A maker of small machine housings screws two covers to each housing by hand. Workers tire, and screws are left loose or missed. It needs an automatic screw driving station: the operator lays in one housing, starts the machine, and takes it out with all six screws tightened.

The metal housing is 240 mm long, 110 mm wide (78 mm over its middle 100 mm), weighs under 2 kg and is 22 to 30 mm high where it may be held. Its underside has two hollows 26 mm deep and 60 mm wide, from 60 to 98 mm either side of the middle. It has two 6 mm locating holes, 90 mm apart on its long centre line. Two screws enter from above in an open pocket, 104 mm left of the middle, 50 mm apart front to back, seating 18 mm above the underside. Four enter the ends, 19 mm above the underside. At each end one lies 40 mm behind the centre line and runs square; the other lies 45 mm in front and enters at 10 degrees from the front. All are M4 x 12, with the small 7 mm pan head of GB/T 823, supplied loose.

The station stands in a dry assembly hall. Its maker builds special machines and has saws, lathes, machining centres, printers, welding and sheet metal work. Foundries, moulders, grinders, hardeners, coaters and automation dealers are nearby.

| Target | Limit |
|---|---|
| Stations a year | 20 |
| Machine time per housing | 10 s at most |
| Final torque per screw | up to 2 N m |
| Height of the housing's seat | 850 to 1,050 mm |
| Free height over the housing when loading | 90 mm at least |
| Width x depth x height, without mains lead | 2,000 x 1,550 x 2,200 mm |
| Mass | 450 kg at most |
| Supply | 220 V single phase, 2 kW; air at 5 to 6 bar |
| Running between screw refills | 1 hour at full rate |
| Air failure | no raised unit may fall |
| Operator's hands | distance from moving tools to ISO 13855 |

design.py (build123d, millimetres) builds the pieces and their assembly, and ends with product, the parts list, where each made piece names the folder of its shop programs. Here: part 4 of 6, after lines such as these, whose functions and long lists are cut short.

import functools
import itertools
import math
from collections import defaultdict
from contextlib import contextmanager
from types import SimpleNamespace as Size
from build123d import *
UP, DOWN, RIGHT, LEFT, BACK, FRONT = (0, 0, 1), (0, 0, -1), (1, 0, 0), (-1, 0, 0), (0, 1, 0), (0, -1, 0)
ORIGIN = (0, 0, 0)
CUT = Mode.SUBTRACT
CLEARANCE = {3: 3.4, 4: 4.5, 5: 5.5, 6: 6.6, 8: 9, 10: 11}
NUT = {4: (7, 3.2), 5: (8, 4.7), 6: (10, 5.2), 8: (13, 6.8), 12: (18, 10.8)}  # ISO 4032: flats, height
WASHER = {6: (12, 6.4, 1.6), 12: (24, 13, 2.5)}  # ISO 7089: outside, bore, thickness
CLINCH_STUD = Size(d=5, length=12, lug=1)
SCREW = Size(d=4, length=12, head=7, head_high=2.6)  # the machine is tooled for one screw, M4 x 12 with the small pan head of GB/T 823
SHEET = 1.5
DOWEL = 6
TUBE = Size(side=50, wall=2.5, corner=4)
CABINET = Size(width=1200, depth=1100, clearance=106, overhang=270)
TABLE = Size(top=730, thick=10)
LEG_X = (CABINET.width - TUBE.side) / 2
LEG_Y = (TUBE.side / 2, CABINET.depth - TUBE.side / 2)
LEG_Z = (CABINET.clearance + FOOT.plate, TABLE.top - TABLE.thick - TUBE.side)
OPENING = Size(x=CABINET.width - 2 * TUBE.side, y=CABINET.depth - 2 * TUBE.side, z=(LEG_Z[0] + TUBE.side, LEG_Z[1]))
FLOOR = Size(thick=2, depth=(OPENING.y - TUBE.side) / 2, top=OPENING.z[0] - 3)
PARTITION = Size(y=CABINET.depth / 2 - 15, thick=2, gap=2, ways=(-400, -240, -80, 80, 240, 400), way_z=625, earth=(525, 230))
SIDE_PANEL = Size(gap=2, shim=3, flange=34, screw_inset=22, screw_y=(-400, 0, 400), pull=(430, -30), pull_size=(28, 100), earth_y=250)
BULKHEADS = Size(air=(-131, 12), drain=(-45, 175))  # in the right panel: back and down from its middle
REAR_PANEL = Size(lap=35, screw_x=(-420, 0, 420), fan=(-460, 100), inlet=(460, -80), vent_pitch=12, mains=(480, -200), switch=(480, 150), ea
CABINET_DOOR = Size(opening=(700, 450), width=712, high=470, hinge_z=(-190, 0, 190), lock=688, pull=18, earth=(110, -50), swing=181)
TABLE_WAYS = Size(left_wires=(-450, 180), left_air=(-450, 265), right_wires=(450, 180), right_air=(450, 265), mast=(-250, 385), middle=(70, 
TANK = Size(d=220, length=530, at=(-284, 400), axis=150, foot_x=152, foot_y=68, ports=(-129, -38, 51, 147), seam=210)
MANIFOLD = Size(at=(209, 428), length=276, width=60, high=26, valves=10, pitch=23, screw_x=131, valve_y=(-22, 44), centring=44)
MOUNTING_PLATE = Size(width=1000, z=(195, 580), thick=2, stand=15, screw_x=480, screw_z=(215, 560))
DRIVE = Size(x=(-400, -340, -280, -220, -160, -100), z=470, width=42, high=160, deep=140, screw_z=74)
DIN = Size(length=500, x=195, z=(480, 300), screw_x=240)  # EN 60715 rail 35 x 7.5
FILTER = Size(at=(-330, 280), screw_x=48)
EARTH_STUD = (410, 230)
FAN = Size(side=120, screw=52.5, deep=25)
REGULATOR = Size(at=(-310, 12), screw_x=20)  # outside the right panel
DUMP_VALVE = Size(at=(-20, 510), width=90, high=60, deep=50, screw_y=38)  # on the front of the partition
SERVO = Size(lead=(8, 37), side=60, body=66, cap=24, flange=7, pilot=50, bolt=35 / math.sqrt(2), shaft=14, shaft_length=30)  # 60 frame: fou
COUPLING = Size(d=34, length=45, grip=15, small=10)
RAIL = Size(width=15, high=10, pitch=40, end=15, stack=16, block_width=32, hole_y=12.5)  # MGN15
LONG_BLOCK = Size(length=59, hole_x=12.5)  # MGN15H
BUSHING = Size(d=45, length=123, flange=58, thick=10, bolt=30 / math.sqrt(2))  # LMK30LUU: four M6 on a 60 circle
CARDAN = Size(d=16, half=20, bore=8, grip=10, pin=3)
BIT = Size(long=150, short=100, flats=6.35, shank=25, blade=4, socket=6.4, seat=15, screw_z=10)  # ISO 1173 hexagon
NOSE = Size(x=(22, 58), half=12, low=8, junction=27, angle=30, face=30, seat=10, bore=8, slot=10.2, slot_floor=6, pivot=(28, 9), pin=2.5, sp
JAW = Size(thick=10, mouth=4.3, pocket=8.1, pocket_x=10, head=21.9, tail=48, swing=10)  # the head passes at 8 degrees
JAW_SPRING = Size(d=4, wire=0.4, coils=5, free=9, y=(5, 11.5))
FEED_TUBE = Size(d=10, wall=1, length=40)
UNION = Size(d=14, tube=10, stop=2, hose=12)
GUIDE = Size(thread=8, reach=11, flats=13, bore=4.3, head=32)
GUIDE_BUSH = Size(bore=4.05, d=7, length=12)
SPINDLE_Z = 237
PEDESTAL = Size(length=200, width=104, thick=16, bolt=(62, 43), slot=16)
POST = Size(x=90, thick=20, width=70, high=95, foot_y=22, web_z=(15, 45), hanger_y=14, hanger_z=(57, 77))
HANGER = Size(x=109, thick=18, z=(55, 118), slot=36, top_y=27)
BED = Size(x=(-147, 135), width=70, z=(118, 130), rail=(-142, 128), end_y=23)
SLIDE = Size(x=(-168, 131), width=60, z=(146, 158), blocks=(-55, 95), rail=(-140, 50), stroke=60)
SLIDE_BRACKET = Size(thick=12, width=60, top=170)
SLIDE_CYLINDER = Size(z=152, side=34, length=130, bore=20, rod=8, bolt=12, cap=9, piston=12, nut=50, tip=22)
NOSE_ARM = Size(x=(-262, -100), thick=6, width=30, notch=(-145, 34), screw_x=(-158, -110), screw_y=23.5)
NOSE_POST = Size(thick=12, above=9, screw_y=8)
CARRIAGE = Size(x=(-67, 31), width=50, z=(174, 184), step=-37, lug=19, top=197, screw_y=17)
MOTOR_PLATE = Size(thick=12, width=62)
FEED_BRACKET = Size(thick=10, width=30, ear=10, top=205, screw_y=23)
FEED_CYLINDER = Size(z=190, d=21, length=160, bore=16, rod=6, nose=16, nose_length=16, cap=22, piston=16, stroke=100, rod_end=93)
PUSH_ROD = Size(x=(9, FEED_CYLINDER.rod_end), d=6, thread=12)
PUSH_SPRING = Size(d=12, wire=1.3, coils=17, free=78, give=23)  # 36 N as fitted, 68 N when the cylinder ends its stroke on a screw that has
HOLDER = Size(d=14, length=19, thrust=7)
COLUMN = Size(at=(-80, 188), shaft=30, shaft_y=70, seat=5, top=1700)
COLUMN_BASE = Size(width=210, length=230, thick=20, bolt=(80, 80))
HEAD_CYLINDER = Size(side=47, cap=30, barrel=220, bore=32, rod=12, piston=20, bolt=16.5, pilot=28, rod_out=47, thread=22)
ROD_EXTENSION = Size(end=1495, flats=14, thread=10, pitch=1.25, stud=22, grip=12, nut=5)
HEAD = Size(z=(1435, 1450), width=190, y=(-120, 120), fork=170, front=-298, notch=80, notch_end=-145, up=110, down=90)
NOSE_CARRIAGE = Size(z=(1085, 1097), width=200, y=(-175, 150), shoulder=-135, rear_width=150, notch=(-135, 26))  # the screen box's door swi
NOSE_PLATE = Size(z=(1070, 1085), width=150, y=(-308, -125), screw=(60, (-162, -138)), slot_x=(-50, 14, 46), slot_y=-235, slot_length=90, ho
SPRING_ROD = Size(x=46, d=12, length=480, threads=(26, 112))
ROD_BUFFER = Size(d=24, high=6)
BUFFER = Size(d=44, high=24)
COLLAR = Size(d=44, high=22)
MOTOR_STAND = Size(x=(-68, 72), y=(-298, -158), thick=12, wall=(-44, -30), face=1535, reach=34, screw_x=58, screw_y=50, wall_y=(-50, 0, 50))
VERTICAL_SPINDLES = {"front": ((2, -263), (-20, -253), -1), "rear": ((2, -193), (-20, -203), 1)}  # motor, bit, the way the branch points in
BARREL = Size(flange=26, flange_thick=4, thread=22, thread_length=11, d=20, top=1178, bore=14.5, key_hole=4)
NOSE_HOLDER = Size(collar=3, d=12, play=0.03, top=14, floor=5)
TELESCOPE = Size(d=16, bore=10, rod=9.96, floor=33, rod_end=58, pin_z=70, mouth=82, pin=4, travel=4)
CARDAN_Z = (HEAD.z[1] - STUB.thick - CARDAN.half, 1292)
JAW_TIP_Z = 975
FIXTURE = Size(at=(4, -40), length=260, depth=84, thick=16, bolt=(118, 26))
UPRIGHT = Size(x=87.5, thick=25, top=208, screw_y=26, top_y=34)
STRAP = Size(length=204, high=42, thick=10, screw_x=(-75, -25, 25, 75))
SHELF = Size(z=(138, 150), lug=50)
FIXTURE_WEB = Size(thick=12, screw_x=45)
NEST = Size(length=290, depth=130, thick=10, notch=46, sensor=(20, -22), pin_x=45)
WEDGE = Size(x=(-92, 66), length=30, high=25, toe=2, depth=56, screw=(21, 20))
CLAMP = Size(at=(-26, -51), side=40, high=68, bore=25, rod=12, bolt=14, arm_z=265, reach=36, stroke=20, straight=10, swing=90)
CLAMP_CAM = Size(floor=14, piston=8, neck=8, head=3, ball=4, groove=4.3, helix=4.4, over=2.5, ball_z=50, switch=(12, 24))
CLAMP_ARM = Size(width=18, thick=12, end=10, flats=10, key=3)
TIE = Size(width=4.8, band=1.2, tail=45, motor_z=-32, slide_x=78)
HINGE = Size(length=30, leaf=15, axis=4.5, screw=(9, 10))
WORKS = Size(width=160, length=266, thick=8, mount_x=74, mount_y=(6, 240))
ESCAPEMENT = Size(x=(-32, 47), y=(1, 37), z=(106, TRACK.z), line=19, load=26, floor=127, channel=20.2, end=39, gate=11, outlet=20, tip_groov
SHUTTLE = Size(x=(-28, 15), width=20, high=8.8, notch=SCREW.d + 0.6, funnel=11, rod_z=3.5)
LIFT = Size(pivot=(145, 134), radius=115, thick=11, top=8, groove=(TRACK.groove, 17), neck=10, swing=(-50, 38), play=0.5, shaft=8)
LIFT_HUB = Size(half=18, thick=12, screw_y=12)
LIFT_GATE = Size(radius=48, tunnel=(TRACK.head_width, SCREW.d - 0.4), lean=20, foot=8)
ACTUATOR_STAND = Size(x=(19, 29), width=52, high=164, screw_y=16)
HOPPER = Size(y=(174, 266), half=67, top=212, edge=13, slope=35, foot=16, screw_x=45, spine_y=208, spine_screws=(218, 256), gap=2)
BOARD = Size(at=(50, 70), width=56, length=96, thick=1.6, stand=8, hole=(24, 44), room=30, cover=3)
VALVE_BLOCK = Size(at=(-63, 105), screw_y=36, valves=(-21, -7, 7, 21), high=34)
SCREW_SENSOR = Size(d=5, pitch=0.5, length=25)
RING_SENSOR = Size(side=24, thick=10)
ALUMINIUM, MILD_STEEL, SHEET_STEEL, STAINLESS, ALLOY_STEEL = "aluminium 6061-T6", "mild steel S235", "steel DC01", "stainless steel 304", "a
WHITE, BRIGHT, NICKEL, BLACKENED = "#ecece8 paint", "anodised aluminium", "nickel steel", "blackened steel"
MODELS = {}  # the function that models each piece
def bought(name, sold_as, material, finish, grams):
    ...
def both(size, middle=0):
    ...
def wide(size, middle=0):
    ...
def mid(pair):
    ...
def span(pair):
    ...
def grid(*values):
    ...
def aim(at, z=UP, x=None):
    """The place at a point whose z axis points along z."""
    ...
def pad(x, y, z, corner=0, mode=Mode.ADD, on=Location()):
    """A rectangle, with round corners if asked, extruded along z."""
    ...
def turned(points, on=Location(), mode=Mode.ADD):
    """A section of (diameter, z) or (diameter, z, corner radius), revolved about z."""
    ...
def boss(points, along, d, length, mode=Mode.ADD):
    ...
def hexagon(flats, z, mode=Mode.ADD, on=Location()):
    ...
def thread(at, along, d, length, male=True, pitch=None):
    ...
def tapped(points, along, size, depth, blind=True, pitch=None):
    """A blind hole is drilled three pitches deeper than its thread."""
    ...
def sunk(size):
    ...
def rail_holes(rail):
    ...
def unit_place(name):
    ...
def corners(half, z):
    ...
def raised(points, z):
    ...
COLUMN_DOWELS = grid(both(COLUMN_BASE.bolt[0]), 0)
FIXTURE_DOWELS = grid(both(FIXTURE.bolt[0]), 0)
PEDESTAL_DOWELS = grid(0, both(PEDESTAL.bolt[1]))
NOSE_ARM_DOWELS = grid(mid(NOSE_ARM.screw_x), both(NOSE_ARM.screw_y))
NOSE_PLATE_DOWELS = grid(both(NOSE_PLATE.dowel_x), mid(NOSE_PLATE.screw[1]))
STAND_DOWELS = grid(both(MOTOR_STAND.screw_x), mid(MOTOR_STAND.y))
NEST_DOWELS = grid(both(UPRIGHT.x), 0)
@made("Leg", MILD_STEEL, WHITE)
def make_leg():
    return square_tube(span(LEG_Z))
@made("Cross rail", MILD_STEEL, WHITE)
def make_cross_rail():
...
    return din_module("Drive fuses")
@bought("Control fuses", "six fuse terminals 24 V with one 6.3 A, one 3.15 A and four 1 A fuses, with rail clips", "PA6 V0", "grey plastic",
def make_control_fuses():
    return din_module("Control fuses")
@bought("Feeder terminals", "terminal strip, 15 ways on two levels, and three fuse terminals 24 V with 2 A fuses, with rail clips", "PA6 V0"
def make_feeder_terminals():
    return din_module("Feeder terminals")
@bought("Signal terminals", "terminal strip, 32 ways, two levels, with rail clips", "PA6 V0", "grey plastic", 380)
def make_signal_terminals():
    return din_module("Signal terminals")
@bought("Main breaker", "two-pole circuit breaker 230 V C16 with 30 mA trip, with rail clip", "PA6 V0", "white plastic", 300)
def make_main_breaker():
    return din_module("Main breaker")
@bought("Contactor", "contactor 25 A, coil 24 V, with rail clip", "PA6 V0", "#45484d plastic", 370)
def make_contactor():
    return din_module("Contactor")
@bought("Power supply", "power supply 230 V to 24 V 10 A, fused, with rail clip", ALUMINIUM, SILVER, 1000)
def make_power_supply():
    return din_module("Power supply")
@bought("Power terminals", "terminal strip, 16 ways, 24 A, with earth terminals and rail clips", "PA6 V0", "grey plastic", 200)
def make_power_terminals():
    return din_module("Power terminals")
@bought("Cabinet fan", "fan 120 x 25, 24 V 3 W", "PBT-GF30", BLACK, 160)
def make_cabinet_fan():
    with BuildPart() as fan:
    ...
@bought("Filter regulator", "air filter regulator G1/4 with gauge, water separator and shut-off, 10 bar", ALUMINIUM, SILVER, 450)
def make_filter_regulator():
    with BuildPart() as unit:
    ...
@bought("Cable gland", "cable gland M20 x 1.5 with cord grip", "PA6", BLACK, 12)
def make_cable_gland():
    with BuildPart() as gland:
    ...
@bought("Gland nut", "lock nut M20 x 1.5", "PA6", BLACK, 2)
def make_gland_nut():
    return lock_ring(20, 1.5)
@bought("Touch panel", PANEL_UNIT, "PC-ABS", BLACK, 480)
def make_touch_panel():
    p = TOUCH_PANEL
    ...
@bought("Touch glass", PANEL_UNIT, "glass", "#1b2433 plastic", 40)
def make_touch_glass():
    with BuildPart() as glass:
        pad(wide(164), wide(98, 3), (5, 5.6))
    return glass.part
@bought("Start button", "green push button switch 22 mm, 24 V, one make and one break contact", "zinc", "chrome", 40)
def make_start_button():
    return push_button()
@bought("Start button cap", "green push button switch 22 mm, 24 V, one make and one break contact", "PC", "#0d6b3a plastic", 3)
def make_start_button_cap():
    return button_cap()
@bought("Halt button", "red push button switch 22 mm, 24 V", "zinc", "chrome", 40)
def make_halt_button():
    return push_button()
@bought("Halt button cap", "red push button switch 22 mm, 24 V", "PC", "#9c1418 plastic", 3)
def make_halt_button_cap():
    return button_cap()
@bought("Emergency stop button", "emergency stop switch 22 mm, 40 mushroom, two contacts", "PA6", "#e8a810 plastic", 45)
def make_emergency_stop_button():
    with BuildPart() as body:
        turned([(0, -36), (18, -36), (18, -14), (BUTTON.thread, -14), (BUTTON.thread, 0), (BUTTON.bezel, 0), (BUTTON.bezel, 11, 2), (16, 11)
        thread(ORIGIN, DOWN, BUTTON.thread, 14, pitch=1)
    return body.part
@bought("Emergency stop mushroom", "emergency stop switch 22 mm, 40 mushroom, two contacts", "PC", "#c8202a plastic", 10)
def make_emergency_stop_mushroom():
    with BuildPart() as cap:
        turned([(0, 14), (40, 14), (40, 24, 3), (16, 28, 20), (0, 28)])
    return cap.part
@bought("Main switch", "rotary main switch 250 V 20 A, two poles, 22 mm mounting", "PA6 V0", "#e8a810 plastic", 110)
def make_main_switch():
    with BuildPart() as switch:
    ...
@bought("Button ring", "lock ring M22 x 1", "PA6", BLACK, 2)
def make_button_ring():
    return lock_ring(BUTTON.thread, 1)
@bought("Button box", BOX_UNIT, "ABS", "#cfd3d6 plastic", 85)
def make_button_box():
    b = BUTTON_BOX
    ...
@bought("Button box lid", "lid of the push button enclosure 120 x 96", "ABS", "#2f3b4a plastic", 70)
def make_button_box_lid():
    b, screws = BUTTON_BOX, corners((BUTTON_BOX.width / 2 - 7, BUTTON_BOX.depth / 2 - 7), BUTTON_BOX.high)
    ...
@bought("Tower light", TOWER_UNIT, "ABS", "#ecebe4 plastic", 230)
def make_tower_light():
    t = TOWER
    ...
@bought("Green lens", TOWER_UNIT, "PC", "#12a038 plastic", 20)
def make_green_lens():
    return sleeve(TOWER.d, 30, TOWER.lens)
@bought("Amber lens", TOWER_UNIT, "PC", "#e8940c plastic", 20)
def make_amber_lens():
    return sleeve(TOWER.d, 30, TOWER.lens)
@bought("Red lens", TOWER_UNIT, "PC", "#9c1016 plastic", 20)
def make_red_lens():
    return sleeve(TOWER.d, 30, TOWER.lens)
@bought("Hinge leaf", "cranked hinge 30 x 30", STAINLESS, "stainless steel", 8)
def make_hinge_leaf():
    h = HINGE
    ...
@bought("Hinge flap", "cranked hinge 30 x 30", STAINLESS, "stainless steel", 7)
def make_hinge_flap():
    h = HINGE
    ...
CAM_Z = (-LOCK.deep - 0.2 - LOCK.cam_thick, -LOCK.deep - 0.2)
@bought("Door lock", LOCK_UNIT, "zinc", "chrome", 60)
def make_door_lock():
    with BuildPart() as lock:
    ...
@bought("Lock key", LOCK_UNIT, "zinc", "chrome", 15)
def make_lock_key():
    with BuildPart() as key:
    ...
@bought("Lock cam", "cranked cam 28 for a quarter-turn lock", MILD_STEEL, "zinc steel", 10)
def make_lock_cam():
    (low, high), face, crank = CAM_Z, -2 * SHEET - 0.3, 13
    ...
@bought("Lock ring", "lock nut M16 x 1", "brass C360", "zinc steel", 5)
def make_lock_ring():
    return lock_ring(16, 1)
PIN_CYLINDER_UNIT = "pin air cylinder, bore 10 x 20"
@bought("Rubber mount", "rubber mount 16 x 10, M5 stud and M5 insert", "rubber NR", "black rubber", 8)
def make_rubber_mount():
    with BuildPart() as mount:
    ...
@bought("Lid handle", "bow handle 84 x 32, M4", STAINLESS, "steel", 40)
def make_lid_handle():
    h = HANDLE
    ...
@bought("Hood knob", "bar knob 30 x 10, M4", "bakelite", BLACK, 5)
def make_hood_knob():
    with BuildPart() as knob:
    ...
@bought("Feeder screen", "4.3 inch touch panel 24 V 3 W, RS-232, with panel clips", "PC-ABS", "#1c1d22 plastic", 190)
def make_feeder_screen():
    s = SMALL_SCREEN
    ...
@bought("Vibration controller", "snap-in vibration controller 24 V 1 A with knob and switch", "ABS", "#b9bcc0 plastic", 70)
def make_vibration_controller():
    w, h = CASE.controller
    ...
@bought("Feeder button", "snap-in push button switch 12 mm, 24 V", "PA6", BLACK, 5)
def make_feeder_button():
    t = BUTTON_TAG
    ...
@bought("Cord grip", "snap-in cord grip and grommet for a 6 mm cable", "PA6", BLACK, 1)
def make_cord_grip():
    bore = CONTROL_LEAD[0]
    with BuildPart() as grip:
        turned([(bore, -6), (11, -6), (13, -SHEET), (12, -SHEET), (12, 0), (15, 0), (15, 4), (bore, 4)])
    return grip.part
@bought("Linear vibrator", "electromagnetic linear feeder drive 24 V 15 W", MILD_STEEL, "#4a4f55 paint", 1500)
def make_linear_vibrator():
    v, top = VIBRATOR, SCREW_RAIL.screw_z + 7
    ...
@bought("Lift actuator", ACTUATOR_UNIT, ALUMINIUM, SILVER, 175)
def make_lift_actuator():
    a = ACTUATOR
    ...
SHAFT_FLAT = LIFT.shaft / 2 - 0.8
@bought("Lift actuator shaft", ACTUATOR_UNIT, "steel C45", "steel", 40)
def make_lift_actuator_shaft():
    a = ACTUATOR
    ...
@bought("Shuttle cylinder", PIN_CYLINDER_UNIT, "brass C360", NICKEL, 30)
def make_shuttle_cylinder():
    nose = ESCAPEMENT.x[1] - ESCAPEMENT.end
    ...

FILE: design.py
@bought("Shuttle piston rod", PIN_CYLINDER_UNIT, STAINLESS, "steel", 7)
def make_shuttle_piston_rod():
    shoulder = SHUTTLE.x[1] - ESCAPEMENT.x[1]
    with BuildPart() as rod:
        turned([(0, shoulder - 5), (3, shoulder - 5), (3, shoulder), (4, shoulder), (4, 4), (9.9, 4), (9.9, 9), (0, 9)], aim(ORIGIN, RIGHT))
        thread((shoulder, 0, 0), LEFT, 3, 5)
    return rod.part


@bought("Blow fitting", "push-in fitting M5, 4 mm tube", "brass C360", NICKEL, 4)
def make_blow_fitting():
    with BuildPart() as fitting:
        turned([(0, -3.5), (5, -3.5), (5, 0), (8, 0), (8, 15), (0, 15)])
        hexagon(8.5, (0, 6))
        boss([(0, 0, 15)], DOWN, 2.5, 20, CUT)
        thread(ORIGIN, DOWN, 5, 3.5)
    return fitting.part


@bought("Screw sensor", "inductive proximity switch M5 x 0.5, flush, range 1.5 mm, 24 V PNP, with lock nut", STAINLESS, "stainless steel", 4)
def make_screw_sensor():
    """z = 0 is its face."""
    s = SCREW_SENSOR
    with BuildPart() as sensor:
        boss([ORIGIN], UP, s.d, s.length)
        thread(ORIGIN, UP, s.d, s.length, pitch=s.pitch)
    return sensor.part


@bought("Ring sensor", "inductive ring sensor, bore 14, 24 V, with its hose clip", "PBT-GF30", "#e06a30 plastic", 12)
def make_ring_sensor():
    r = RING_SENSOR
    with BuildPart() as sensor:
        pad(wide(r.side), wide(r.side), (0, r.thick), 2)
        boss([ORIGIN], UP, UNION.d, r.thick, CUT)
    return sensor.part


@bought("Feeder valves", "valve block with four solenoid valves, 24 V 1.5 W each, and throttles", ALUMINIUM, "#55595e plastic", 220)
def make_feeder_valves():
    v = VALVE_BLOCK
    with BuildPart() as block:
        pad(wide(24), both(v.screw_y + 6), (0, 6))
        for y in v.valves:
            pad(wide(24), wide(13, y), (6, v.high), 1)
        boss(grid(0, both(v.screw_y), 0), UP, CLEARANCE[4], 6, CUT)
    return block.part


def standoff(length, stud):
    with BuildPart() as post:
        hexagon(5, (0, length))
        boss([ORIGIN], DOWN, 3, stud)
        tapped([(0, 0, length)], DOWN, 3, 6)
        thread(ORIGIN, DOWN, 3, stud)
    return post.part


@bought("Board standoff", "hexagon standoff M3 x 8, male and female", "brass C360", "brass", 1.3)
def make_board_standoff():
    return standoff(BOARD.stand, 6)


@bought("Cover standoff", "hexagon standoff M3 x 30, male and female", "brass C360", "brass", 5.3)
def make_cover_standoff():
    return standoff(BOARD.room, 6)


# ---------------------------------------------------------------- fitting it together

PLACES = defaultdict(list)  # the places of each piece's copies
BODIES = defaultdict(list, frame=[])
ORDER, JOINS, JOINTS, STOPS, LOOPS, FOLLOWERS, SPRINGS, DRIVES, TOOLS, CABLES, FLOWS = ([] for _ in range(11))
PORTS = {}  # where each tube and lead ends: body, point and the way out
_steps = [ORDER]


class Station:
    """A frame of reference in the machine, and the body that pieces fitted there belong to."""

    def __init__(self, place=Location(), body="frame"):
        self.place, self.body = place, body

    def to(self, place=Location(), body=None):
        return Station(self.place * place, body or self.body)

    def at(self, point=ORIGIN):
        return [round(v, 4) for v in (self.place * Pos(point)).position]

    def way(self, direction):
        return [round(v, 6) for v in ((self.place * Pos(direction)).position - self.place.position).normalized()]

    def copy(self, piece, where=ORIGIN):
        PLACES[piece].append(self.place * (where if isinstance(where, Location) else Pos(where)))
        name = f"{piece}-{len(PLACES[piece])}"
        BODIES[self.body].append(name)
        return name

    def step(self, copies, come=UP, travel=60):
        _steps[-1].append({"put": copies, "from": self.way(come), "travel": travel})
        return copies

    def put(self, piece, where=ORIGIN, come=UP, travel=60):
        return self.step([self.copy(piece, where)], come, travel)[0]

    def each(self, piece, places, come=UP, travel=60):
        return self.step([self.copy(piece, where) for where in places], come, travel)

    def fit(self, piece, points, out=UP, travel=45):
        """Screws, nuts and fittings, whose z axis points the way they come from."""
        return self.each(piece, [aim(p, out) for p in points], out, travel)

    @contextmanager
    def group(self, name, come=UP, travel=100):
        _steps.append([])
        yield
        steps = _steps.pop()
        _steps[-1].append({"group": name, "steps": steps})
        self.step(["@" + name], come, travel)

    def joint(self, name, kind, at, axis, limits=None, **more):
        """A joint on this body; gives the station of the body that it moves."""
        JOINTS.append({"name": name, "type": kind, "on": self.body, "moves": name, "at": self.at(at), "axis": self.way(axis), **({"range": limits} if limits else {}), **more})
        return self.to(body=name)

    def port(self, name, point, out):
        PORTS[name] = [self.body, self.at(point), self.way(out)]


def roundabout(here, *moves):
    """The last step comes in by these moves, told from its place outward."""
    _steps[-1][-1] = {"put": _steps[-1][-1]["put"], "path": [[v * Vector(move).length for v in here.way(move)] for move in moves]}


def in_place(how):
    """The last step is wound or tied where it lies."""
    _steps[-1][-1] = {"put": _steps[-1][-1]["put"], "in_place": how}


def join(how, base, *copies):
    JOINS.extend([copy, base, how] for copy in copies)


def stops(joint, limits, between):
    STOPS.extend({"joint": joint, "at": at, "between": list(between)} for at in limits)


AIR = Size(working=0.5, most=0.6, efficiency=0.9)  # MPa


def air_drive(joint, by, bore, speed, rod=0):
    area = math.pi / 4 * (bore ** 2 - rod ** 2) * AIR.efficiency
    DRIVES.append({"joint": joint, "by": list(by), "rated": round(area * AIR.working, 1), "peak": round(area * AIR.most, 1), "speed": speed})

def fit_nuts(copy, body="frame"):
    """The clinch nuts or rivet nuts of that copy."""
    piece, number = copy.rsplit("-", 1)
    MODELS[piece]()
    for nut, how, points, out in MODELS[piece].nuts:
        join(how, copy, *Station(PLACES[piece][int(number) - 1], body).fit(nut, points, out, 16))
    return copy


def fit_earth_stud(face, sheet):
    """face: z = 0 on the far face of the sheet."""
    join("press", sheet, face.put("Earth clinch stud", come=DOWN, travel=15))
    return face


def fit_earth_lug(face, thick, port):
    """The paint is masked off under it."""
    face.fit("Earth lug", [(0, 0, thick)], UP, 15)
    face.fit(f"Nut M{CLINCH_STUD.d}", [(0, 0, thick + CLINCH_STUD.lug)], UP, 15)
    face.port(port, (0, 0, CLINCH_STUD.length), UP)


def fit_union(mouth, tube, port):
    """mouth: z = 0 at the end of a feed tube."""
    union = mouth.put("Hose union", travel=15)
    join("press", tube, union)  # pushed on, and held by its toothed collet
    mouth.port(port, (0, 0, UNION.stop), UP)
    return union


def fit_dowels(here, points, top, length, *tight_in):
    pins = here.fit(f"Pin {DOWEL}x{length}", raised(points, top - length), UP, length + 5)
    for pin, base in zip(pins, itertools.cycle(tight_in or ["Table top-1"])):
        join("press", base, pin)


def fit_speed_valves(here, name, ports, out, tubes, pieces=("Speed valve",) * 2, d=10):
    for end, port, tube, piece in zip(("a", "b"), ports, tubes, pieces):
        valve = here.to(aim(port, out, tube))
        valve.put(piece, travel=12)
        valve.port(f"{name} {end}", (1.8 * d, 0, 0.9 * d), RIGHT)
        if "check" in piece:
            valve.port(f"{name} pilot", (1.8 * d, 0, 1.9 * d), RIGHT)


def fit_servo(flange, name):
    """flange: z along the shaft, the plugs toward +y."""
    turning = flange.joint(name, "hinge", ORIGIN, UP)
    motor, _, rotor = flange.step([flange.copy("Servo motor"), flange.copy("Servo encoder cap"), turning.copy("Servo rotor")], DOWN, 50)
    flange.fit("Cap screw M5x16", corners((SERVO.bolt, SERVO.bolt), -SERVO.flange), DOWN, 20)
    for kind, x, z in zip(("encoder", "power"), both(SERVO.lead[0]), (-SERVO.body, 24 - SERVO.body)):
        flange.port(f"{name} {kind}", (x, SERVO.lead[1], z), UP)
        flange.port(f"{name} {kind} tie", (x, SERVO.lead[1], TIE.motor_z + TIE.width / 2), UP)
    DRIVES.append({"joint": name, "by": [motor, rotor], "rated": 1.27, "peak": 3.8, "speed": 9000})
    return motor, rotor


def fit_bit(socket, kind, screw):
    """socket: z = 0 at the mouth of the hexagon."""
    bit = socket.put(f"{kind.title()} driver bit", (0, 0, BIT.seat), DOWN, 20)
    socket.fit(f"Set screw M4x{screw}", [(0, BIT.flats / 2 + screw, BIT.screw_z)], BACK, 10)
    TOOLS.append({"on": bit, "at": socket.at((0, 0, BIT.seat - getattr(BIT, kind))), "payload_kg": 0.002})  # one M4 screw


def fit_nose(nose, name, come, travel):
    with nose.group(f"{name} nose", come, travel):
        block = nose.put("Nose block")
        tube, jaws = nose.put("Feed tube", aim(on_branch(NOSE.face - NOSE.seat), BRANCH), BRANCH), []
        join("glue", block, tube)  # retaining compound
        fit_union(nose.to(aim(on_branch(NOSE.face - NOSE.seat + FEED_TUBE.length), BRANCH)), tube, f"{name} hose")
        for side, half in (("left", nose), ("right", nose.to(Rot(180, 0, 0)))):
            moving = half.joint(f"{name} {side} jaw", "hinge", (*NOSE.pivot, 0), DOWN, [0, JAW.swing], holds_by="load")  # its spring shuts it, the screw's head opens it
            spring = half.put("Jaw spring", aim((NOSE.spring_x, JAW_SPRING.y[0], 0), BACK), BACK, 15)
            jaw = moving.put("Nose jaw", come=BACK, travel=20)
            join("press", block, half.put("Spring pin", (*NOSE.pivot, -NOSE.low), DOWN, 20))
            stops(moving.body, [JAW.swing], (jaw, block))
            jaws.append(jaw)
            SPRINGS.append({"copy": spring, "from": [half.body, half.at((NOSE.spring_x, JAW_SPRING.y[0], 0))], "to": [moving.body, half.at((NOSE.spring_x, JAW_SPRING.y[1], 0))]})
    for side in ("left", "right"):
        stops(f"{name} {side} jaw", [0], jaws)
    if name in ("top front", "left rear"):  # the blast that carries a screw; it vents between the jaws
        FLOWS.append({"of": "air", "in": nose.at(on_branch(NOSE.face - NOSE.seat + FEED_TUBE.length - 2)), "out": nose.at((NOSE.x[0] + 1, 0, 0)), "bore": SCREW.head})


def fit_flap(frame, name, piece, hinges, limits, at=Location(), opened=0, **more):
    """A hinged sheet. frame: x along the hinges, z out of the case; hinges: their places along it."""
    axis = (0, 0, HINGE.axis)
    moving = frame.joint(name, "hinge", axis, LEFT, limits, holds_by="hand", **more).to(Pos(axis) * Rot(-opened, 0, 0) * Pos(0, 0, -HINGE.axis))
    with frame.group(name, UP, 60):
        sheet = fit_nuts(moving.put(piece, at), moving.body)
        for place in hinges:
            moving.step([frame.copy("Hinge leaf", place), moving.copy("Hinge flap", place)], UP, 20)
        moving.to(Pos(0, 0, SHEET)).fit("Button screw M3x5", hinge_screws(hinges, -1), UP, 8)
    frame.to(Pos(0, 0, SHEET)).fit("Button screw M3x5", hinge_screws(hinges, 1), UP, 8)
    return moving, sheet


def fit_lock(door, name, reach, turn=0):
    """It is locked at a quarter turn."""
    lock = door.to(Pos(0, -reach, SHEET))
    key = lock.to(Rot(0, 0, -turn), name)
    lock.joint(name, "hinge", ORIGIN, DOWN, [-turn, 90 - turn], holds_by=lock.step([lock.copy("Door lock"), key.copy("Lock key")]))
    lock.fit("Lock ring", [(0, 0, -SHEET)], DOWN)
    key.put("Lock cam", come=DOWN)
    key.fit("Button screw M4x8", [(0, 0, CAM_Z[0])], DOWN)


def fit_button(panel, name, point, wall):
    cap = "Emergency stop mushroom" if name.startswith("Emergency") else f"{name} cap"
    panel.step([panel.copy(name, point), panel.copy(cap, point)], UP, 45)
    panel.fit("Button ring", [Vector(point) - Vector(0, 0, wall)], DOWN, 40)


MACHINE = Station()
ON_TABLE = MACHINE.to(Pos(0, 0, TABLE.top))
ON_PARTITION = MACHINE.to(aim((0, PARTITION.y, 0), BACK, LEFT))
ON_PLATE = ON_PARTITION.to(Pos(0, 0, PARTITION.thick + MOUNTING_PLATE.stand + MOUNTING_PLATE.thick))
ON_REAR = MACHINE.to(aim((0, CABINET.depth, mid(OPENING.z)), BACK, LEFT))


def build_frame():
    """MIG welded; floors, partition and top are stitched on."""
    m, half = MACHINE, TUBE.side / 2
    low, high, middle = LEG_Z[0] + half, LEG_Z[1] + half, CABINET.depth / 2
    across = lambda y, z, holes=RIGHT: aim((-OPENING.x / 2, y, z), RIGHT, BACK if holes == UP else DOWN)
    legs, lower, upper = {}, {}, {}
    for x in both(LEG_X):
        if lower:
            cross = [m.put("Panel rail", across(LEG_Y[0], low, UP)), m.put("Cross rail", across(middle, low)), m.put("Panel rail", across(LEG_Y[1], low))]
        lower[x] = m.put("Lower side rail", aim((x, TUBE.side, low), BACK, LEFT))
        for y in LEG_Y:
            legs[x, y] = m.put("Leg", (x, y, LEG_Z[0]))
            join("weld", legs[x, y], lower[x], m.put("Foot plate", (x, y, CABINET.clearance), DOWN))
    for x in both(LEG_X):
        upper[x] = m.put("Upper right rail" if x > 0 else "Upper left rail", aim((x, -CABINET.overhang, high), BACK, LEFT if x > 0 else RIGHT))
        join("weld", upper[x], *(legs[x, y] for y in LEG_Y))
        for rail, post in zip(cross, (legs[x, LEG_Y[0]], lower[x], legs[x, LEG_Y[1]])):
            join("weld", post, rail)
    join("weld", fit_nuts(m.put("Front floor", (0, 0, FLOOR.top - FLOOR.thick))), *cross[:2], *lower.values())
    join("weld", m.put("Rear floor", (0, CABINET.depth - FLOOR_Y, FLOOR.top - FLOOR.thick)), *cross[1:], *lower.values())
    bearers = [m.put("Front rail", aim((-CABINET.width / 2, half - CABINET.overhang, high), RIGHT, BACK)), m.put("Cross rail", across(LEG_Y[0], high)),
               m.put("Cross rail", across(middle, high)), m.put("Panel rail", across(LEG_Y[1], high))]
    for rail in bearers:
        join("weld", rail, *upper.values())
    with ON_PARTITION.group("partition"):
        partition = fit_nuts(ON_PARTITION.put("Partition"))
        earth = fit_earth_stud(ON_PARTITION.to(Pos(PARTITION.earth)), partition)
    join("weld", partition, cross[1], bearers[2])
    top = m.put("Table top", (0, 0, TABLE.top - TABLE.thick))
    join("weld", top, *bearers, *upper.values())
    for rail in (*lower.values(), *upper.values(), cross[0], cross[2], bearers[3]):
        fit_nuts(rail)
    fit_earth_lug(earth, PARTITION.thick, "frame earth")
    m.each("Levelling foot", grid(both(LEG_X), LEG_Y, 0), DOWN)
    join("snap", top, *ON_TABLE.fit("Table grommet", [(*way, 0) for way in vars(TABLE_WAYS).values()]))
    join("snap", partition, *ON_PARTITION.fit("Partition grommet", grid(PARTITION.ways, PARTITION.way_z, 0), DOWN))


def fit_air_supply():
    v, dump = DUMP_VALVE, ON_PARTITION.to(aim((*DUMP_VALVE.at, 0), DOWN, LEFT))
    dump.put("Dump valve", travel=560)
    dump.fit("Cap screw M4x12", grid(0, both(v.screw_y), 4))
    for name, wire, way in (("in", "dump coil", LEFT), ("out", "pressure switch", RIGHT)):
        dump.port(f"dump {name}", (way[0] * (v.width / 2 + 18), 0, v.deep / 2), way)
        dump.port(wire, (way[0] * v.width / 3, 0.8 * v.high, v.deep), UP)
    for k, outlet in enumerate(DUMP_OUTLETS):
        dump.port(f"dump feeder {k}", (*outlet, v.deep + 12), UP)
    tank = MACHINE.to(Pos(*TANK.at, FLOOR.top))
    tank.put("Air tank")
    roundabout(tank, (0, 0, 10), (0, -560, 0))
    tank.fit("Cap screw M8x12", corners((TANK.foot_x, TANK.foot_y), -FLOOR.thick), DOWN)
    for name, x in zip(("tank in", "tank out"), TANK.ports[2:]):
        tank.port(name, (x, 0, TANK.axis + TANK.d / 2 + 18), UP)
    tank.port("tank drain", (8, 0, TANK.axis - TANK.d / 2 - 12), RIGHT)
    valves = MACHINE.to(Pos(*MANIFOLD.at, FLOOR.top))
    valves.step([valves.copy("Valve manifold"), *(valves.copy("Valve coil", place) for place in COILS),
                 *(valves.copy("Y fitting", (VALVE_X[k], OUTLET_Y[end], VALVE_TOP)) for k, end in SHARED_OUTLETS),
                 *(valves.copy("Silencer", aim((-MANIFOLD.length / 2, y, MANIFOLD.high / 2), LEFT)) for y in both(18))])
    roundabout(valves, (0, 0, 10), (0, -540, 0))
    valves.fit("Cap screw M4x30", grid(both(MANIFOLD.screw_x), 0, MANIFOLD.high))
    for k, place in enumerate(COILS):
        valves.to(place).port(f"coil {k}", (0, -38, VALVE_TOP), UP)
    valves.port("manifold in", (MANIFOLD.length / 2 + 20, 0, MANIFOLD.high / 2), RIGHT)


def fit_electrics():
    p = ON_PLATE
    ON_PARTITION.fit("Plate standoff", raised(PLATE_SCREWS, PARTITION.thick))
    ON_PARTITION.fit("Button screw M5x8", raised(PLATE_SCREWS, 0), DOWN)
    with p.group("mounting plate", UP, 600):
        fit_nuts(p.put("Mounting plate", (0, 0, -MOUNTING_PLATE.thick)))
        p.each("Servo drive", grid(DRIVE.x, DRIVE.z, 0))
        p.put("Mains filter", (*FILTER.at, 0))
        p.fit("Button screw M4x8", raised(DRIVE_SCREWS + FILTER_SCREWS, 4))
        p.fit("Earth stud", [(*EARTH_STUD, 0)])
        rails = p.each("DIN rail", grid(DIN.x, DIN.z, 0))
        p.fit("Button screw M4x8", raised(DIN_SCREWS, 1))
        for name, (rail, x, *_) in DIN_MODULES.items():
            join("snap", rails[rail], p.put(name, (x, DIN.z[rail], 0)))
    p.fit("Button screw M5x8", raised(PLATE_SCREWS, 0))


def fit_air_inlet(panel):
    regulator = panel.to(aim((0, *REGULATOR.at), LEFT, BACK))
    regulator.put("Filter regulator")
    regulator.port("regulator", (44, 0, 30), RIGHT)
    panel.to(Pos(SHEET, 0, 0)).fit("Button screw M4x8", REGULATOR_SCREWS, RIGHT)
    for (name, at), piece, way in zip(vars(BULKHEADS).items(), ("Bulkhead elbow", "Drain cock"), (FRONT, UP)):
        fitting = panel.to(aim((0, *at), LEFT, way))
        fitting.put(piece)
        fitting.fit("Gland nut", [(0, 0, -SHEET)], DOWN)
        fitting.port(f"{name} outside", (26, 0, 30), RIGHT)
        fitting.port(f"{name} inside", (0, 0, -20), DOWN)


def fit_side_panels():
    """Each stands on the lower rail; shims take up what the welded opening leaves above it."""
    p, half = SIDE_PANEL, span(PANEL_Z) / 2
    for side, name, piece in ((-1, "left", "Side panel"), (1, "right", "Air inlet panel")):
        panel = MACHINE.to(Pos(side * PANEL_X, CABINET.depth / 2, mid(PANEL_Z)) * Rot(0, 90 + 90 * side, 0))
        with panel.group(f"{name} panel", LEFT):
            sheet = panel.put(piece)
            fit_earth_lug(fit_earth_stud(panel.to(aim((0, p.earth_y, 0), RIGHT)), sheet), SHEET, f"side earth {side}")
            if side > 0:
                fit_air_inlet(panel)
        panel.fit("Button screw M6x12", grid(p.screw_inset, p.screw_y, side * (half - SHEET)), (0, 0, -side))
        panel.each("Panel shim", grid(p.screw_inset, p.screw_y, -side * (half + p.shim / 2)), LEFT)
        panel.fit("Button screw M6x16", grid(p.screw_inset, p.screw_y, side * (SHEET - half)), (0, 0, side))
        join("snap", sheet, panel.put("Panel pull", aim((0, *p.pull), LEFT, BACK), LEFT))


def fit_rear_panel():
    """It stays on for good; the wiring is done, and the breaker reset, through its door."""
    r, c = ON_REAR, CABINET_DOOR
    with r.group("rear panel"):
        panel = fit_nuts(r.put("Rear panel"))
        r.put("Cabinet fan", (*REAR_PANEL.fan, 0), DOWN)
        r.fit("Cap screw M4x30", raised(FAN_SCREWS, SHEET))
        r.fit("Nut M4", raised(FAN_SCREWS, -FAN.deep), DOWN)
        r.fit("Earth stud", [(*REAR_PANEL.earth, 0)], DOWN)
        r.fit("Nut M4", [(*REAR_PANEL.earth, SHEET)])
        r.put("Main switch", (*REAR_PANEL.switch, SHEET))
        r.fit("Button ring", [(*REAR_PANEL.switch, 0)], DOWN, 60)
        r.fit("Cable gland", [(*REAR_PANEL.mains, SHEET)])
        r.fit("Gland nut", [(*REAR_PANEL.mains, 0)], DOWN)
        door, sheet = fit_flap(r.to(CABINET_DOOR_FRAME), "cabinet door", "Cabinet door", CABINET_DOOR_HINGES, [0, c.swing], after={"cabinet lock": -90})
        stops(door.body, [0], (sheet, panel))
        with amended(door.body):
            fit_earth_lug(fit_earth_stud(door.to(aim((*c.earth, SHEET), DOWN)), sheet), SHEET, "door earth")
        fit_lock(door, "cabinet lock", c.lock, 90)
    r.fit("Button screw M6x12", raised(REAR_SCREWS, SHEET))


def build_fixture():
    f = ON_TABLE.to(Pos(FIXTURE.at))
    with f.group("fixture"):
        f.put("Fixture shelf", (0, 0, SHELF.z[0]))
        f.put("Fixture web", (0, 0, SHELF.z[1]))
        f.fit("Cap screw M5x20", grid(both(FIXTURE_WEB.screw_x), 0, SHELF.z[0]), DOWN)
        clamps, uprights = [], []
        for name, axis, turn in zip(("front clamp", "rear clamp"), CLAMP_AXES, (0, 180)):
            c = f.to(Location((*axis, SHELF.z[1]), (0, 0, turn)))
            piston = c.joint(name, "slide", (0, 0, CLAMP_CAM.floor), UP, [0, CLAMP.stroke])
            arm = piston.joint(f"{name} swing", "hinge", (0, 0, CLAMP_CAM.floor + CLAMP_CAM.piston), DOWN, [0, CLAMP.swing])
            *pair, rod, ball = c.step([c.copy("Clamp cylinder"), piston.copy("Clamp piston"), arm.copy("Clamp piston rod"), c.copy("Clamp ball", CLAMP_BALL)])
            c.fit("Cap screw M5x20", corners((CLAMP.bolt, CLAMP.bolt), -span(SHELF.z)), DOWN)
            switch = c.to(aim((CLAMP_CAM.switch[0], -CLAMP.side / 2, CLAMP_CAM.switch[1]), FRONT, UP))
            join("clamp", pair[0], switch.put("Slot switch"))
            switch.port(f"{name} shut", (-6, 0, 1), UP)
            stops(name, [0, CLAMP.stroke], pair)
            FOLLOWERS.append({"joint": arm.body, "between": [rod, ball], "pushed": True})
            air_drive(name, pair, CLAMP.bore, 100, CLAMP.rod)
            clamps.append((name, c, arm.to(Pos(0, 0, CLAMP.arm_z - SHELF.z[1]))))
        for turn in (0, 180):
            side = f.to(Rot(0, 0, turn) * Pos(UPRIGHT.x, 0, 0))
            uprights.append(side.put("Fixture upright", (0, 0, FIXTURE.thick), RIGHT))
            side.fit("Cap screw M5x30", grid(UPRIGHT.thick / 2 - sunk(5), both(UPRIGHT.screw_y), mid(SHELF.z)), RIGHT)
        f.put("Fixture base", come=DOWN)
        f.fit("Cap screw M6x20", corners((UPRIGHT.x, UPRIGHT.screw_y), sunk(6)), DOWN)
        f.put("Fixture strap", (0, -FIXTURE.depth / 2, 0), FRONT)
        f.fit("Cap screw M5x16", grid(STRAP.screw_x, sunk(5) - STRAP.thick - FIXTURE.depth / 2, FIXTURE.thick / 2), FRONT)
        fit_dowels(f, NEST_DOWELS, NEST_TOP - 2, 16, *reversed(uprights))
        with f.group("nest"):
            fit_dowels(f, WORK_PINS, UPRIGHT.top + 16, 16, f.put("Nest plate", (0, 0, UPRIGHT.top)))
            f.each("Nest wedge", grid(WEDGE.x, 0, NEST_TOP))
            f.fit("Cap screw M4x12", raised(WEDGE_SCREWS, UPRIGHT.top + sunk(4)), DOWN)
            f.put("Part sensor", (*NEST.sensor, NEST_TOP), DOWN)
        f.fit("Cap screw M5x16", corners((UPRIGHT.x, UPRIGHT.top_y), NEST_TOP - sunk(5)))
        for name, c, arm in clamps:
            fit_speed_valves(c, name, CLAMP_PORTS, FRONT, [(-0.8, 0, -0.6), (-0.6, 0, -0.8)])
            with arm.group(f"{name} arm"):
                arm.put("Clamp arm")
                arm.put("Clamp pad", (CLAMP.reach, 0, 0), DOWN)
                arm.fit("Cap screw M6x20", [(CLAMP.reach, 0, CLAMP_ARM.thick)])
            arm.fit("Cap screw M6x20", [(0, 0, CLAMP_ARM.thick)])
    fit_dowels(f, FIXTURE_DOWELS, FIXTURE.thick, 24)
    f.fit("Cap screw M8x25", corners(FIXTURE.bolt, FIXTURE.thick))
    f.port("part sensor", (*NEST.sensor, NEST_TOP - 30), DOWN)


def build_side_unit(name):
    u = Station(unit_place(name))
    slide = u.joint(f"{name} slide", "slide", (0, 0, BED.z[1] + RAIL.high), LEFT, [0, SLIDE.stroke])
    feed = slide.joint(f"{name} feed", "slide", (SLIDE.x[1], 0, FEED_CYLINDER.z), LEFT, [0, FEED_CYLINDER.stroke])
    carriage = feed.joint(f"{name} carriage", "slide", (0, 0, SLIDE.z[1] + RAIL.high), RIGHT, [0, PUSH_SPRING.give])
    flange = carriage.to(aim((CARRIAGE.step + MOTOR_PLATE.thick, 0, SPINDLE_Z), LEFT, FRONT))
    spindle = flange.to(body=f"{name} spindle")
    with u.group(f"{name} unit", UP, 300):
        # pedestal
        ends = [u.to(Rot(0, 0, turn)) for turn in (0, 180)]
        u.put("Pedestal web", (0, 0, PEDESTAL.thick))
        for end in ends:
            post, face = end.to(Pos(POST.x, 0, PEDESTAL.thick)), POST.thick / 2 + HANGER.thick
            post.put("Pedestal post", come=RIGHT)
            post.fit("Cap screw M6x25", grid(POST.thick / 2 - sunk(6), 0, POST.web_z), RIGHT)
            end.put("Hanger", (HANGER.x, 0, HANGER.z[0]), RIGHT)
            post.fit("Washer M6", grid(face, both(POST.hanger_y), POST.hanger_z), RIGHT)
            post.fit("Cap screw M6x30", grid(face + WASHER[6][2], both(POST.hanger_y), POST.hanger_z), RIGHT)  # the height is set once in the slots and has no joint
        u.put("Pedestal base", come=DOWN)
        u.fit("Cap screw M6x20", corners((POST.x, POST.foot_y), sunk(6)), DOWN)
        u.put("Slide bed", (0, 0, BED.z[0]))
        u.fit("Cap screw M5x16", corners((HANGER.x, HANGER.top_y), BED.z[1] - sunk(5)))
        u.put("Slide rail", (0, 0, BED.z[1]))
        u.fit("Cap screw M3x12", grid(rail_holes(BED.rail), 0, BED.z[1] + RAIL.high - 4.5))
        for x in SLIDE.blocks:
            slide.put("Slide block", (x, 0, BED.z[1]), RIGHT, BED.rail[1] - x + 30)

        # slide, with the feed rail and the slide cylinder
        arm_top = SLIDE.z[1] + NOSE_ARM.thick
        plate = slide.put("Slide plate", (0, 0, SLIDE.z[0]))
        slide.fit("Cap screw M3x12", raised(SLIDE_BLOCK_SCREWS, SLIDE.z[1] - sunk(3)))
        slide.put("Feed rail", (0, 0, SLIDE.z[1]))
        slide.fit("Cap screw M3x12", grid(rail_holes(SLIDE.rail), 0, SLIDE.z[1] + RAIL.high - 4.5))
        carriage.put("Feed block", (0, 0, SLIDE.z[1]), RIGHT, 170)
        bracket = u.to(Pos(BED.x[1], 0, SLIDE_CYLINDER.z))
        barrel = bracket.to(Pos(SLIDE_BRACKET.thick, 0, 0))
        piston = barrel.to(body=slide.body)
        with u.group(f"{name} slide cylinder", RIGHT):
            bracket.put("Slide cylinder bracket")
            pair = barrel.step([barrel.copy("Slide cylinder"), piston.copy("Slide piston rod"), piston.copy("Slide rod cap")], RIGHT)[:2]
            bracket.fit("Cap screw M4x16", grid(sunk(4), both(SLIDE_CYLINDER.bolt), both(SLIDE_CYLINDER.bolt)), LEFT)
            fit_speed_valves(barrel, slide.body, SLIDE_PORTS, DOWN, [RIGHT, LEFT])
            for end, x, y in (("out", 55, -11), ("home", 115, 11)):
                join("clamp", pair[0], barrel.put("Slot switch", (x, y, SLIDE_CYLINDER.side / 2)))
                barrel.port(f"{slide.body} {end}", (x + 10, y, SLIDE_CYLINDER.side / 2 - 2), RIGHT)
            join("tie", pair[0], barrel.put("Cylinder tie", aim((TIE.slide_x, 0, 0), *((RIGHT, BACK) if name.startswith("left") else (LEFT, FRONT)))))
            in_place("tied")
        u.fit("Cap screw M5x20", grid(BED.x[1] + SLIDE_BRACKET.thick, both(BED.end_y), mid(BED.z)), RIGHT)
        stops(slide.body, [0, SLIDE.stroke], pair)
        air_drive(slide.body, pair, SLIDE_CYLINDER.bore, 200, SLIDE_CYLINDER.rod)

        # motor carriage, its push rod and its cylinder
        lug = carriage.put("Motor carriage", (0, 0, CARRIAGE.z[0]))
        carriage.fit("Cap screw M3x10", corners((LONG_BLOCK.hole_x, RAIL.hole_y), CARRIAGE.z[1] - sunk(3)))
        spring = carriage.put("Push spring", aim((PUSH_SPRING_X[0], 0, FEED_CYLINDER.z), RIGHT))
        feed.put("Push rod", aim((PUSH_ROD.x[0], 0, FEED_CYLINDER.z), RIGHT), RIGHT, 100)
        feed.put("Rod coupler", aim((PUSH_SPRING_X[1], 0, FEED_CYLINDER.z), RIGHT), RIGHT, 20)
        nut = feed.put("Lock nut", aim((CARRIAGE.lug, 0, FEED_CYLINDER.z), LEFT, BACK), LEFT, 20)
        stops(carriage.body, [0], (lug, nut))
        FOLLOWERS.append({"joint": carriage.body, "between": [lug, nut], "toward": -1})
        SPRINGS.append({"copy": spring, **{end: [on.body, u.at((x, 0, FEED_CYLINDER.z))] for end, on, x in zip(("from", "to"), (carriage, feed), PUSH_SPRING_X)}})
        barrel = slide.to(Pos(SLIDE.x[1], 0, FEED_CYLINDER.z))
        slide.put("Feed cylinder bracket", (FEED_BRACKET_X, 0, SLIDE.z[1]))
        slide.fit("Cap screw M5x20", grid(FEED_BRACKET_X, both(FEED_BRACKET.screw_y), SLIDE.z[1] + FEED_BRACKET.ear))
        barrel.put("Cylinder nut", aim((-FEED_BRACKET.thick, 0, 0), LEFT))
        pair = barrel.step([barrel.copy("Feed cylinder"), barrel.to(body=feed.body).copy("Feed piston rod")], RIGHT)
        magnet = FEED_CYLINDER.cap + FEED_CYLINDER.piston / 2
        for end, x in (("out", magnet), ("home", magnet + FEED_CYLINDER.stroke)):
            band = barrel.to(aim((x, 0, 0), RIGHT, (0, (1 if end == "home" else -1) * 0.8, 0.6)))
            join("clamp", pair[0], band.put("Band switch", travel=FEED_CYLINDER.length))
            band.port(f"{feed.body} {end}", (FEED_CYLINDER.d / 2 + 4, 0, 11), UP)
        stops(feed.body, [0, FEED_CYLINDER.stroke], pair)
        air_drive(feed.body, pair, FEED_CYLINDER.bore, 200)

        # spindle
        carriage.put("Side motor plate", (CARRIAGE.step + MOTOR_PLATE.thick, 0, SPINDLE_Z))
        carriage.fit("Cap screw M5x40", grid(CARRIAGE.x[0], both(CARRIAGE.screw_y), FEED_CYLINDER.z), LEFT)
        motor, rotor = fit_servo(flange, spindle.body)
        join("tie", motor, flange.put("Motor tie", (0, 0, TIE.motor_z)))
        in_place("tied")
        fit_speed_valves(barrel, feed.body, FEED_PORTS, UP, [RIGHT, RIGHT])
        hub = SERVO.shaft_length - COUPLING.grip
        coupling = spindle.put("Disc coupling", (0, 0, hub))
        socket = spindle.to(aim((0, 0, hub + COUPLING.length + HOLDER.length), DOWN))
        with socket.group(f"{name} bit", DOWN, 35):
            join("clamp", coupling, rotor, socket.put("Bit holder"))
            fit_bit(socket, "long", 4)

        # nose
        nose = slide.to(Pos(NOSE_ARM.x[0] - NOSE.x[1], 0, SPINDLE_Z))
        with slide.group(f"{name} nose arm", LEFT, 90):
            slide.put("Nose arm", (0, 0, SLIDE.z[1]))
            slide.put("Nose post", (NOSE_POST_X, 0, arm_top))
            slide.fit("Cap screw M5x16", grid(NOSE_POST_X, both(NOSE_POST.screw_y), SLIDE.z[1]), DOWN)
            fit_nose(nose, name, LEFT, 30)
            guide = nose.to(aim((NOSE.x[1] + NOSE_POST.thick, 0, 0), RIGHT))
            with guide.group(f"{name} bit guide", UP, 45):
                join("press", guide.put("Bit guide"), guide.put("Guide bush", (0, 0, GUIDE.head - GUIDE_BUSH.length)))
        fit_dowels(slide, NOSE_ARM_DOWELS, arm_top, 16, plate)
        slide.fit("Cap screw M4x16", grid(NOSE_ARM.screw_x, both(NOSE_ARM.screw_y), arm_top))
    fit_dowels(u, PEDESTAL_DOWELS, PEDESTAL.thick, 24)
    u.fit("Cap screw M8x25", corners(PEDESTAL.bolt, PEDESTAL.thick))


def build_spindle_train(head, name, motor, bit):
    """Stub shaft, two universal joints, telescopic shaft, spindle and bit; gives the stub shaft."""
    upper, lower = Vector(*motor, CARDAN_Z[0]), Vector(*bit, CARDAN_Z[1])
    along = (upper - lower).normalized()
    level = Vector(UP).cross(along).normalized()
    leaning = along.cross(level)
    stub = head.to(body=f"{name} spindle")
    upper_cross = stub.joint(f"{name} upper cross", "hinge", upper, level, [-22, 2])  # the crosses' ranges are their working angles; as sold they bend further
    shaft = upper_cross.joint(f"{name} drive shaft", "hinge", upper, leaning, [-12, 12])
    outer = shaft.joint(f"{name} drive sleeve", "slide", lower + along * TELESCOPE.pin_z, along, [0, TELESCOPE.travel])
    lower_cross = outer.joint(f"{name} lower cross", "hinge", lower, leaning, [-12, 12])
    spindle = lower_cross.joint(f"{name} bit spindle", "hinge", lower, level, [-2, 22])
    for z, across in grid((BARREL.top, BUSH_Z[0]), (RIGHT, BACK)):
        LOOPS.append({"type": "slot", "between": ["nose carriage", spindle.body], "at": head.at((*bit, z)), "axis": list(across), "along": list(UP)})

    def universal_joint(centre, near, near_way, near_pivot, cross, far, far_way, far_pivot):
        yokes = near.to(aim(centre, near_way, near_pivot)), far.to(aim(centre, far_way, far_pivot))
        copies = head.step([yokes[0].copy("Cardan yoke"), cross.copy("Cardan cross", aim(centre, along, level)), yokes[1].copy("Cardan yoke")], -Vector(near_way), 20)
        return list(zip(yokes, copies[::2]))

    def pin(hub, on):
        yoke, copy = hub
        join("press", yoke.put(f"Pin {CARDAN.pin}x16", aim((0, -CARDAN.d / 2, CARDAN.half - CARDAN.grip / 2), BACK), BACK, 20), on, copy)

    with head.group(f"{name} spindle train", DOWN, 60):
        first = stub.put("Stub shaft", aim((*motor, HEAD.z[1]), UP, level))
        top = universal_joint(upper, stub, UP, level, upper_cross, shaft, -along, leaning)
        pin(top[0], first)
        t, line = TELESCOPE, shaft.to(aim(lower, along, leaning))
        rod = line.put("Drive rod", come=DOWN, travel=20)
        pin(top[1], rod)
        spring = line.put("Float spring", (0, 0, t.floor), DOWN)
        tube = line.to(body=outer.body).put("Drive sleeve", come=DOWN)
        driver = line.put("Hardened pin", aim((0, -t.d / 2, t.pin_z), BACK), BACK, 20)
        join("press", rod, driver)
        stops(outer.body, [0, t.travel], (tube, driver))
        FOLLOWERS.append({"joint": outer.body, "between": [tube, driver], "toward": -1})
        SPRINGS.append({"copy": spring, "from": [outer.body, line.at((0, 0, t.floor))], "to": [shaft.body, line.at((0, 0, t.rod_end))]})
        bottom = universal_joint(lower, outer, along, leaning, lower_cross, spindle, DOWN, level)
        pin(bottom[0], tube)
        socket = spindle.to(aim((*bit, SOCKET_Z), UP, level))
        pin(bottom[1], socket.put("Bit spindle", come=DOWN, travel=20))
        fit_bit(socket, "short", 3)
    return first

def build_column():
    c = MACHINE.to(Pos(COLUMN.at))
    head = c.joint("head", "slide", (0, -COLUMN.shaft_y, HEAD.z[0]), DOWN, [-HEAD.up, HEAD.down])
    carriage = head.joint("nose carriage", "slide", (0, -COLUMN.shaft_y, NOSE_CARRIAGE.z[0]), UP, [0, HEAD.down])
    shafts_at = lambda z: grid(0, both(COLUMN.shaft_y), z)
    rods_at = lambda z: grid(both(SPRING_ROD.x), 0, z)
    nut, washer = NUT[SPRING_ROD.d][1], WASHER[SPRING_ROD.d][2]
    buffer_z = NOSE_CARRIAGE.z[1] + BUSHING.thick - BUSHING.length - BUFFER.high
    with c.group("column"):
        c.put("Column base", (0, 0, TABLE.top))
        shafts = c.each("Guide shaft", shafts_at(SHAFT_Z[0]))
        c.fit("Cap screw M10x40", shafts_at(TABLE.top + sunk(10)), DOWN)
    fit_dowels(c, COLUMN_DOWELS, TABLE.top + COLUMN_BASE.thick, 30)
    c.fit("Cap screw M8x30", corners(COLUMN_BASE.bolt, TABLE.top + COLUMN_BASE.thick))
    for shaft, collar in zip(shafts, c.each("Shaft collar", shafts_at(buffer_z - COLLAR.high), UP, 800)):
        join("clamp", shaft, collar)
    buffers = c.each("Buffer ring", shafts_at(buffer_z), UP, 800)

    with c.group("nose carriage", UP, 750):
        carriage.put("Nose carriage plate", (0, 0, NOSE_CARRIAGE.z[0]))
        bushings = carriage.each("Ball bushing", shafts_at(NOSE_CARRIAGE.z[1]), UP, 130)
        carriage.fit("Cap screw M6x20", bushing_screws(NOSE_CARRIAGE.z[1] + BUSHING.thick))
        for side, x in zip(("left", "right"), both(SPRING_ROD.x)):
            with c.group(f"{side} spring rod"):
                carriage.put("Spring rod", (x, 0, NOSE_CARRIAGE.z[0]))
                carriage.fit("Nut M12", [(x, 0, NOSE_CARRIAGE.z[1] + nut)], DOWN)
        carriage.fit("Washer M12", rods_at(NOSE_CARRIAGE.z[1] + nut), UP, SPRING_ROD.length)
    FOLLOWERS.append({"joint": carriage.body, "between": [bushings[0], buffers[0]], "toward": -1})
    for spring, low, high in zip(carriage.each("Head spring", rods_at(HEAD_SPRING_Z[0]), UP, SPRING_ROD.length), *map(rods_at, HEAD_SPRING_Z)):
        SPRINGS.append({"copy": spring, "from": [carriage.body, c.at(low)], "to": [head.body, c.at(high)]})
    with c.group("head plate", UP, 400):
        plate = head.put("Head plate", (0, 0, HEAD.z[0]))
        head.each("Ball bushing", shafts_at(HEAD.z[1]), UP, 130)
        head.fit("Cap screw M6x20", bushing_screws(HEAD.z[1] + BUSHING.thick))
        join("press", plate, *head.each("Rod bush", rods_at(HEAD.z[0])))
        head.put("Floating joint", (0, 0, HEAD.z[1]))
        with c.group("rod extension"):
            head.put("Rod extension", (0, 0, ROD_EXTENSION.end))
            head.fit("Rod nut", [(0, 0, ROD_EXTENSION.end + ROD_EXTENSION.grip + ROD_EXTENSION.nut)], DOWN)
    cushions = carriage.each("Rod buffer", rods_at(HEAD.z[1]), UP, 130)
    carriage.fit("Washer M12", rods_at(HEAD.z[1] + ROD_BUFFER.high), UP, 130)
    for k in range(2):
        carriage.fit("Nut M12", rods_at(HEAD.z[1] + ROD_BUFFER.high + washer + k * nut), UP, 130)
    stops(carriage.body, [0], (cushions[0], plate))

    barrel = c.to(Pos(0, 0, HEAD_CYLINDER_Z))
    with c.group("head cylinder", UP, 250):
        c.put("Top plate", (0, 0, COLUMN.top))
        tube, front, rear, rod = barrel.step([barrel.copy("Head cylinder"), barrel.copy("Head cylinder front cap"), barrel.copy("Head cylinder rear cap"),
                                              barrel.to(body=head.body).copy("Head piston rod")], UP, 250)
        c.fit("Cap screw M6x25", corners((HEAD_CYLINDER.bolt,) * 2, COLUMN.top + sunk(6)), DOWN)
        head.fit("Rod nut", [(0, 0, HEAD_ROD_END + ROD_EXTENSION.grip + ROD_EXTENSION.nut)], DOWN)
    c.fit("Cap screw M10x40", shafts_at(HEAD_CYLINDER_Z - sunk(10)))
    fit_speed_valves(barrel, head.body, HEAD_PORTS, LEFT, [UP, DOWN], ("Head check valve", "Head speed valve"), 15)
    for end, z in (("out", HEAD_CYLINDER.cap + 20), ("home", HEAD_CYLINDER.cap + HEAD_CYLINDER.barrel - 22)):
        clip = barrel.to(Location((-HEAD_CYLINDER.bolt, HEAD_CYLINDER.bolt * (1 if end == "out" else -1), z), (0, 0, 135 if end == "out" else 225)))
        join("clamp", tube, clip.put("Tie rod switch", come=RIGHT, travel=15))
        clip.port(f"head {end}", (7, 0, 13 if end == "out" else -13), UP if end == "out" else DOWN)
    stops(head.body, [-HEAD.up], (rod, rear))
    stops(head.body, [HEAD.down], (rod, front))
    air_drive(head.body, (tube, rod), HEAD_CYLINDER.bore, 250, HEAD_CYLINDER.rod)  # rated for lifting; when the air is vented or a tube comes off, the check valve keeps the head where it is

    with c.group("nose plate", FRONT, 200):
        nose_plate = carriage.put("Nose plate", (0, 0, NOSE_PLATE.z[0]))
        for side, (_, bit, lean) in VERTICAL_SPINDLES.items():
            with c.group(f"{side} barrel", DOWN, 115):
                top = carriage.to(Pos(*bit, NOSE_TOP_Z))
                housing = top.put("Spindle barrel")
                for z in BUSH_Z:
                    join("press", housing, carriage.put("Spindle bush", (*bit, z)))
                top.put("Nose holder", come=DOWN, travel=20)
                top.fit("Set screw M4x4", [((NOSE_HOLDER.d - NOSE_HOLDER.play) / 2 + 4, 0, HOLDER_SCREW_Z)], RIGHT, 10)
                fit_nose(carriage.to(aim((*bit, JAW_TIP_Z), (0, lean, 0), UP)), f"top {side}", LEFT, 30)
            carriage.fit("Barrel nut", [(*bit, NOSE_PLATE.z[1])], UP, 100)
    fit_dowels(carriage, NOSE_PLATE_DOWELS, NOSE_CARRIAGE.z[1], 24, nose_plate)
    carriage.fit("Cap screw M6x25", grid(both(NOSE_PLATE.screw[0]), NOSE_PLATE.screw[1], NOSE_CARRIAGE.z[1]))

    with c.group("motor stand", UP, 600):
        foot = head.put("Motor stand foot", (0, 0, HEAD.z[1]))
        head.put("Motor stand wall", (mid(MOTOR_STAND.wall), STAND_Y, WALL_Z[0]))
        head.fit("Cap screw M5x16", raised(WALL_SCREWS, HEAD.z[1] + sunk(5)), DOWN)
        head.put("Twin motor plate", (0, 0, WALL_Z[1]))
        head.fit("Cap screw M5x16", raised(WALL_SCREWS, MOTOR_STAND.face - sunk(5)))
        for side, (motor, bit, _) in VERTICAL_SPINDLES.items():
            name, seat = f"top {side}", (*motor, HEAD.z[1])
            turning = head.to(body=f"{name} spindle")
            outer, inner = head.step([head.copy("Bearing outer ring", seat), turning.copy("Bearing inner ring", seat)], DOWN, 20)
            stub = build_spindle_train(head, name, motor, bit)
            join("press", foot, outer)
            join("press", stub, inner)
            flange = head.to(aim((*motor, MOTOR_STAND.face), DOWN, FRONT))
            coupling = flange.to(body=turning.body).put("Disc coupling", (0, 0, SERVO.shaft_length - COUPLING.grip), DOWN, 70)
            join("clamp", coupling, stub, fit_servo(flange, turning.body)[1])
    fit_dowels(head, STAND_DOWELS, WALL_Z[0], 24, plate)
    head.fit("Cap screw M6x25", raised(STAND_SCREWS, WALL_Z[0]))


def build_hopper(w, name):
    """TIG welded, and dressed smooth inside."""
    with w.group(f"{name} hopper"):
        front, backs = fit_nuts(w.put("Hopper front")), []
        for way in (LEFT, RIGHT):
            side = way[0]
            trough, wall = w.put("Hopper trough", trough_place(side)), w.put("Hopper side", (side * (HOPPER.half + SHEET / 2), 0, 0), way)
            backs.append(w.put("Hopper back", (side * mid((HOPPER_SLOT, HOPPER.half)), 0, 0), BACK))
            join("weld", front, trough, wall)
            join("weld", backs[-1], trough, wall)
        join("weld", w.put("Hopper spine", come=BACK), *backs)
    w.fit("Cap screw M3x10", raised(HOPPER_FEET, sunk(3) - WORKS.thick), DOWN)
    w.fit("Cap screw M4x12", raised(SPINE_FEET, sunk(4) - WORKS.thick), DOWN)


def build_lift(w, name):
    pivot, face = w.to(Pos(0, *LIFT.pivot)), (ACTUATOR_STAND.x[1], 0, 0)
    lift = pivot.joint(f"{name} lift", "hinge", face, RIGHT, list(LIFT.swing))
    with w.group(f"{name} lift", FRONT, 150):
        w.put("Actuator stand", (ACTUATOR_STAND.x[0], LIFT.pivot[0], 0))
        pair = pivot.step([pivot.copy("Lift actuator", face), lift.copy("Lift actuator shaft", face)], RIGHT)
        pivot.fit("Cap screw M5x12", [(ACTUATOR_STAND.x[0] + sunk(5), *bolt) for bolt in ACTUATOR_BOLTS], LEFT)
        lift.put("Lift board", come=LEFT)
        lift.fit("Set screw M5x12", [(mid(HUB_X), 0, -SHAFT_FLAT - 12)], DOWN, 20)
        lift.put("Lift gate")
        lift.fit("Button screw M4x16", grid(mid(HUB_X), both(LIFT_HUB.screw_y), LIFT.top + LIFT_GATE.foot))
    w.fit("Cap screw M4x12", raised(STAND_FEET[2:], sunk(4) - WORKS.thick), DOWN)
    DRIVES.append({"joint": lift.body, "by": pair, "rated": 3.7, "peak": 4.4, "speed": 90})
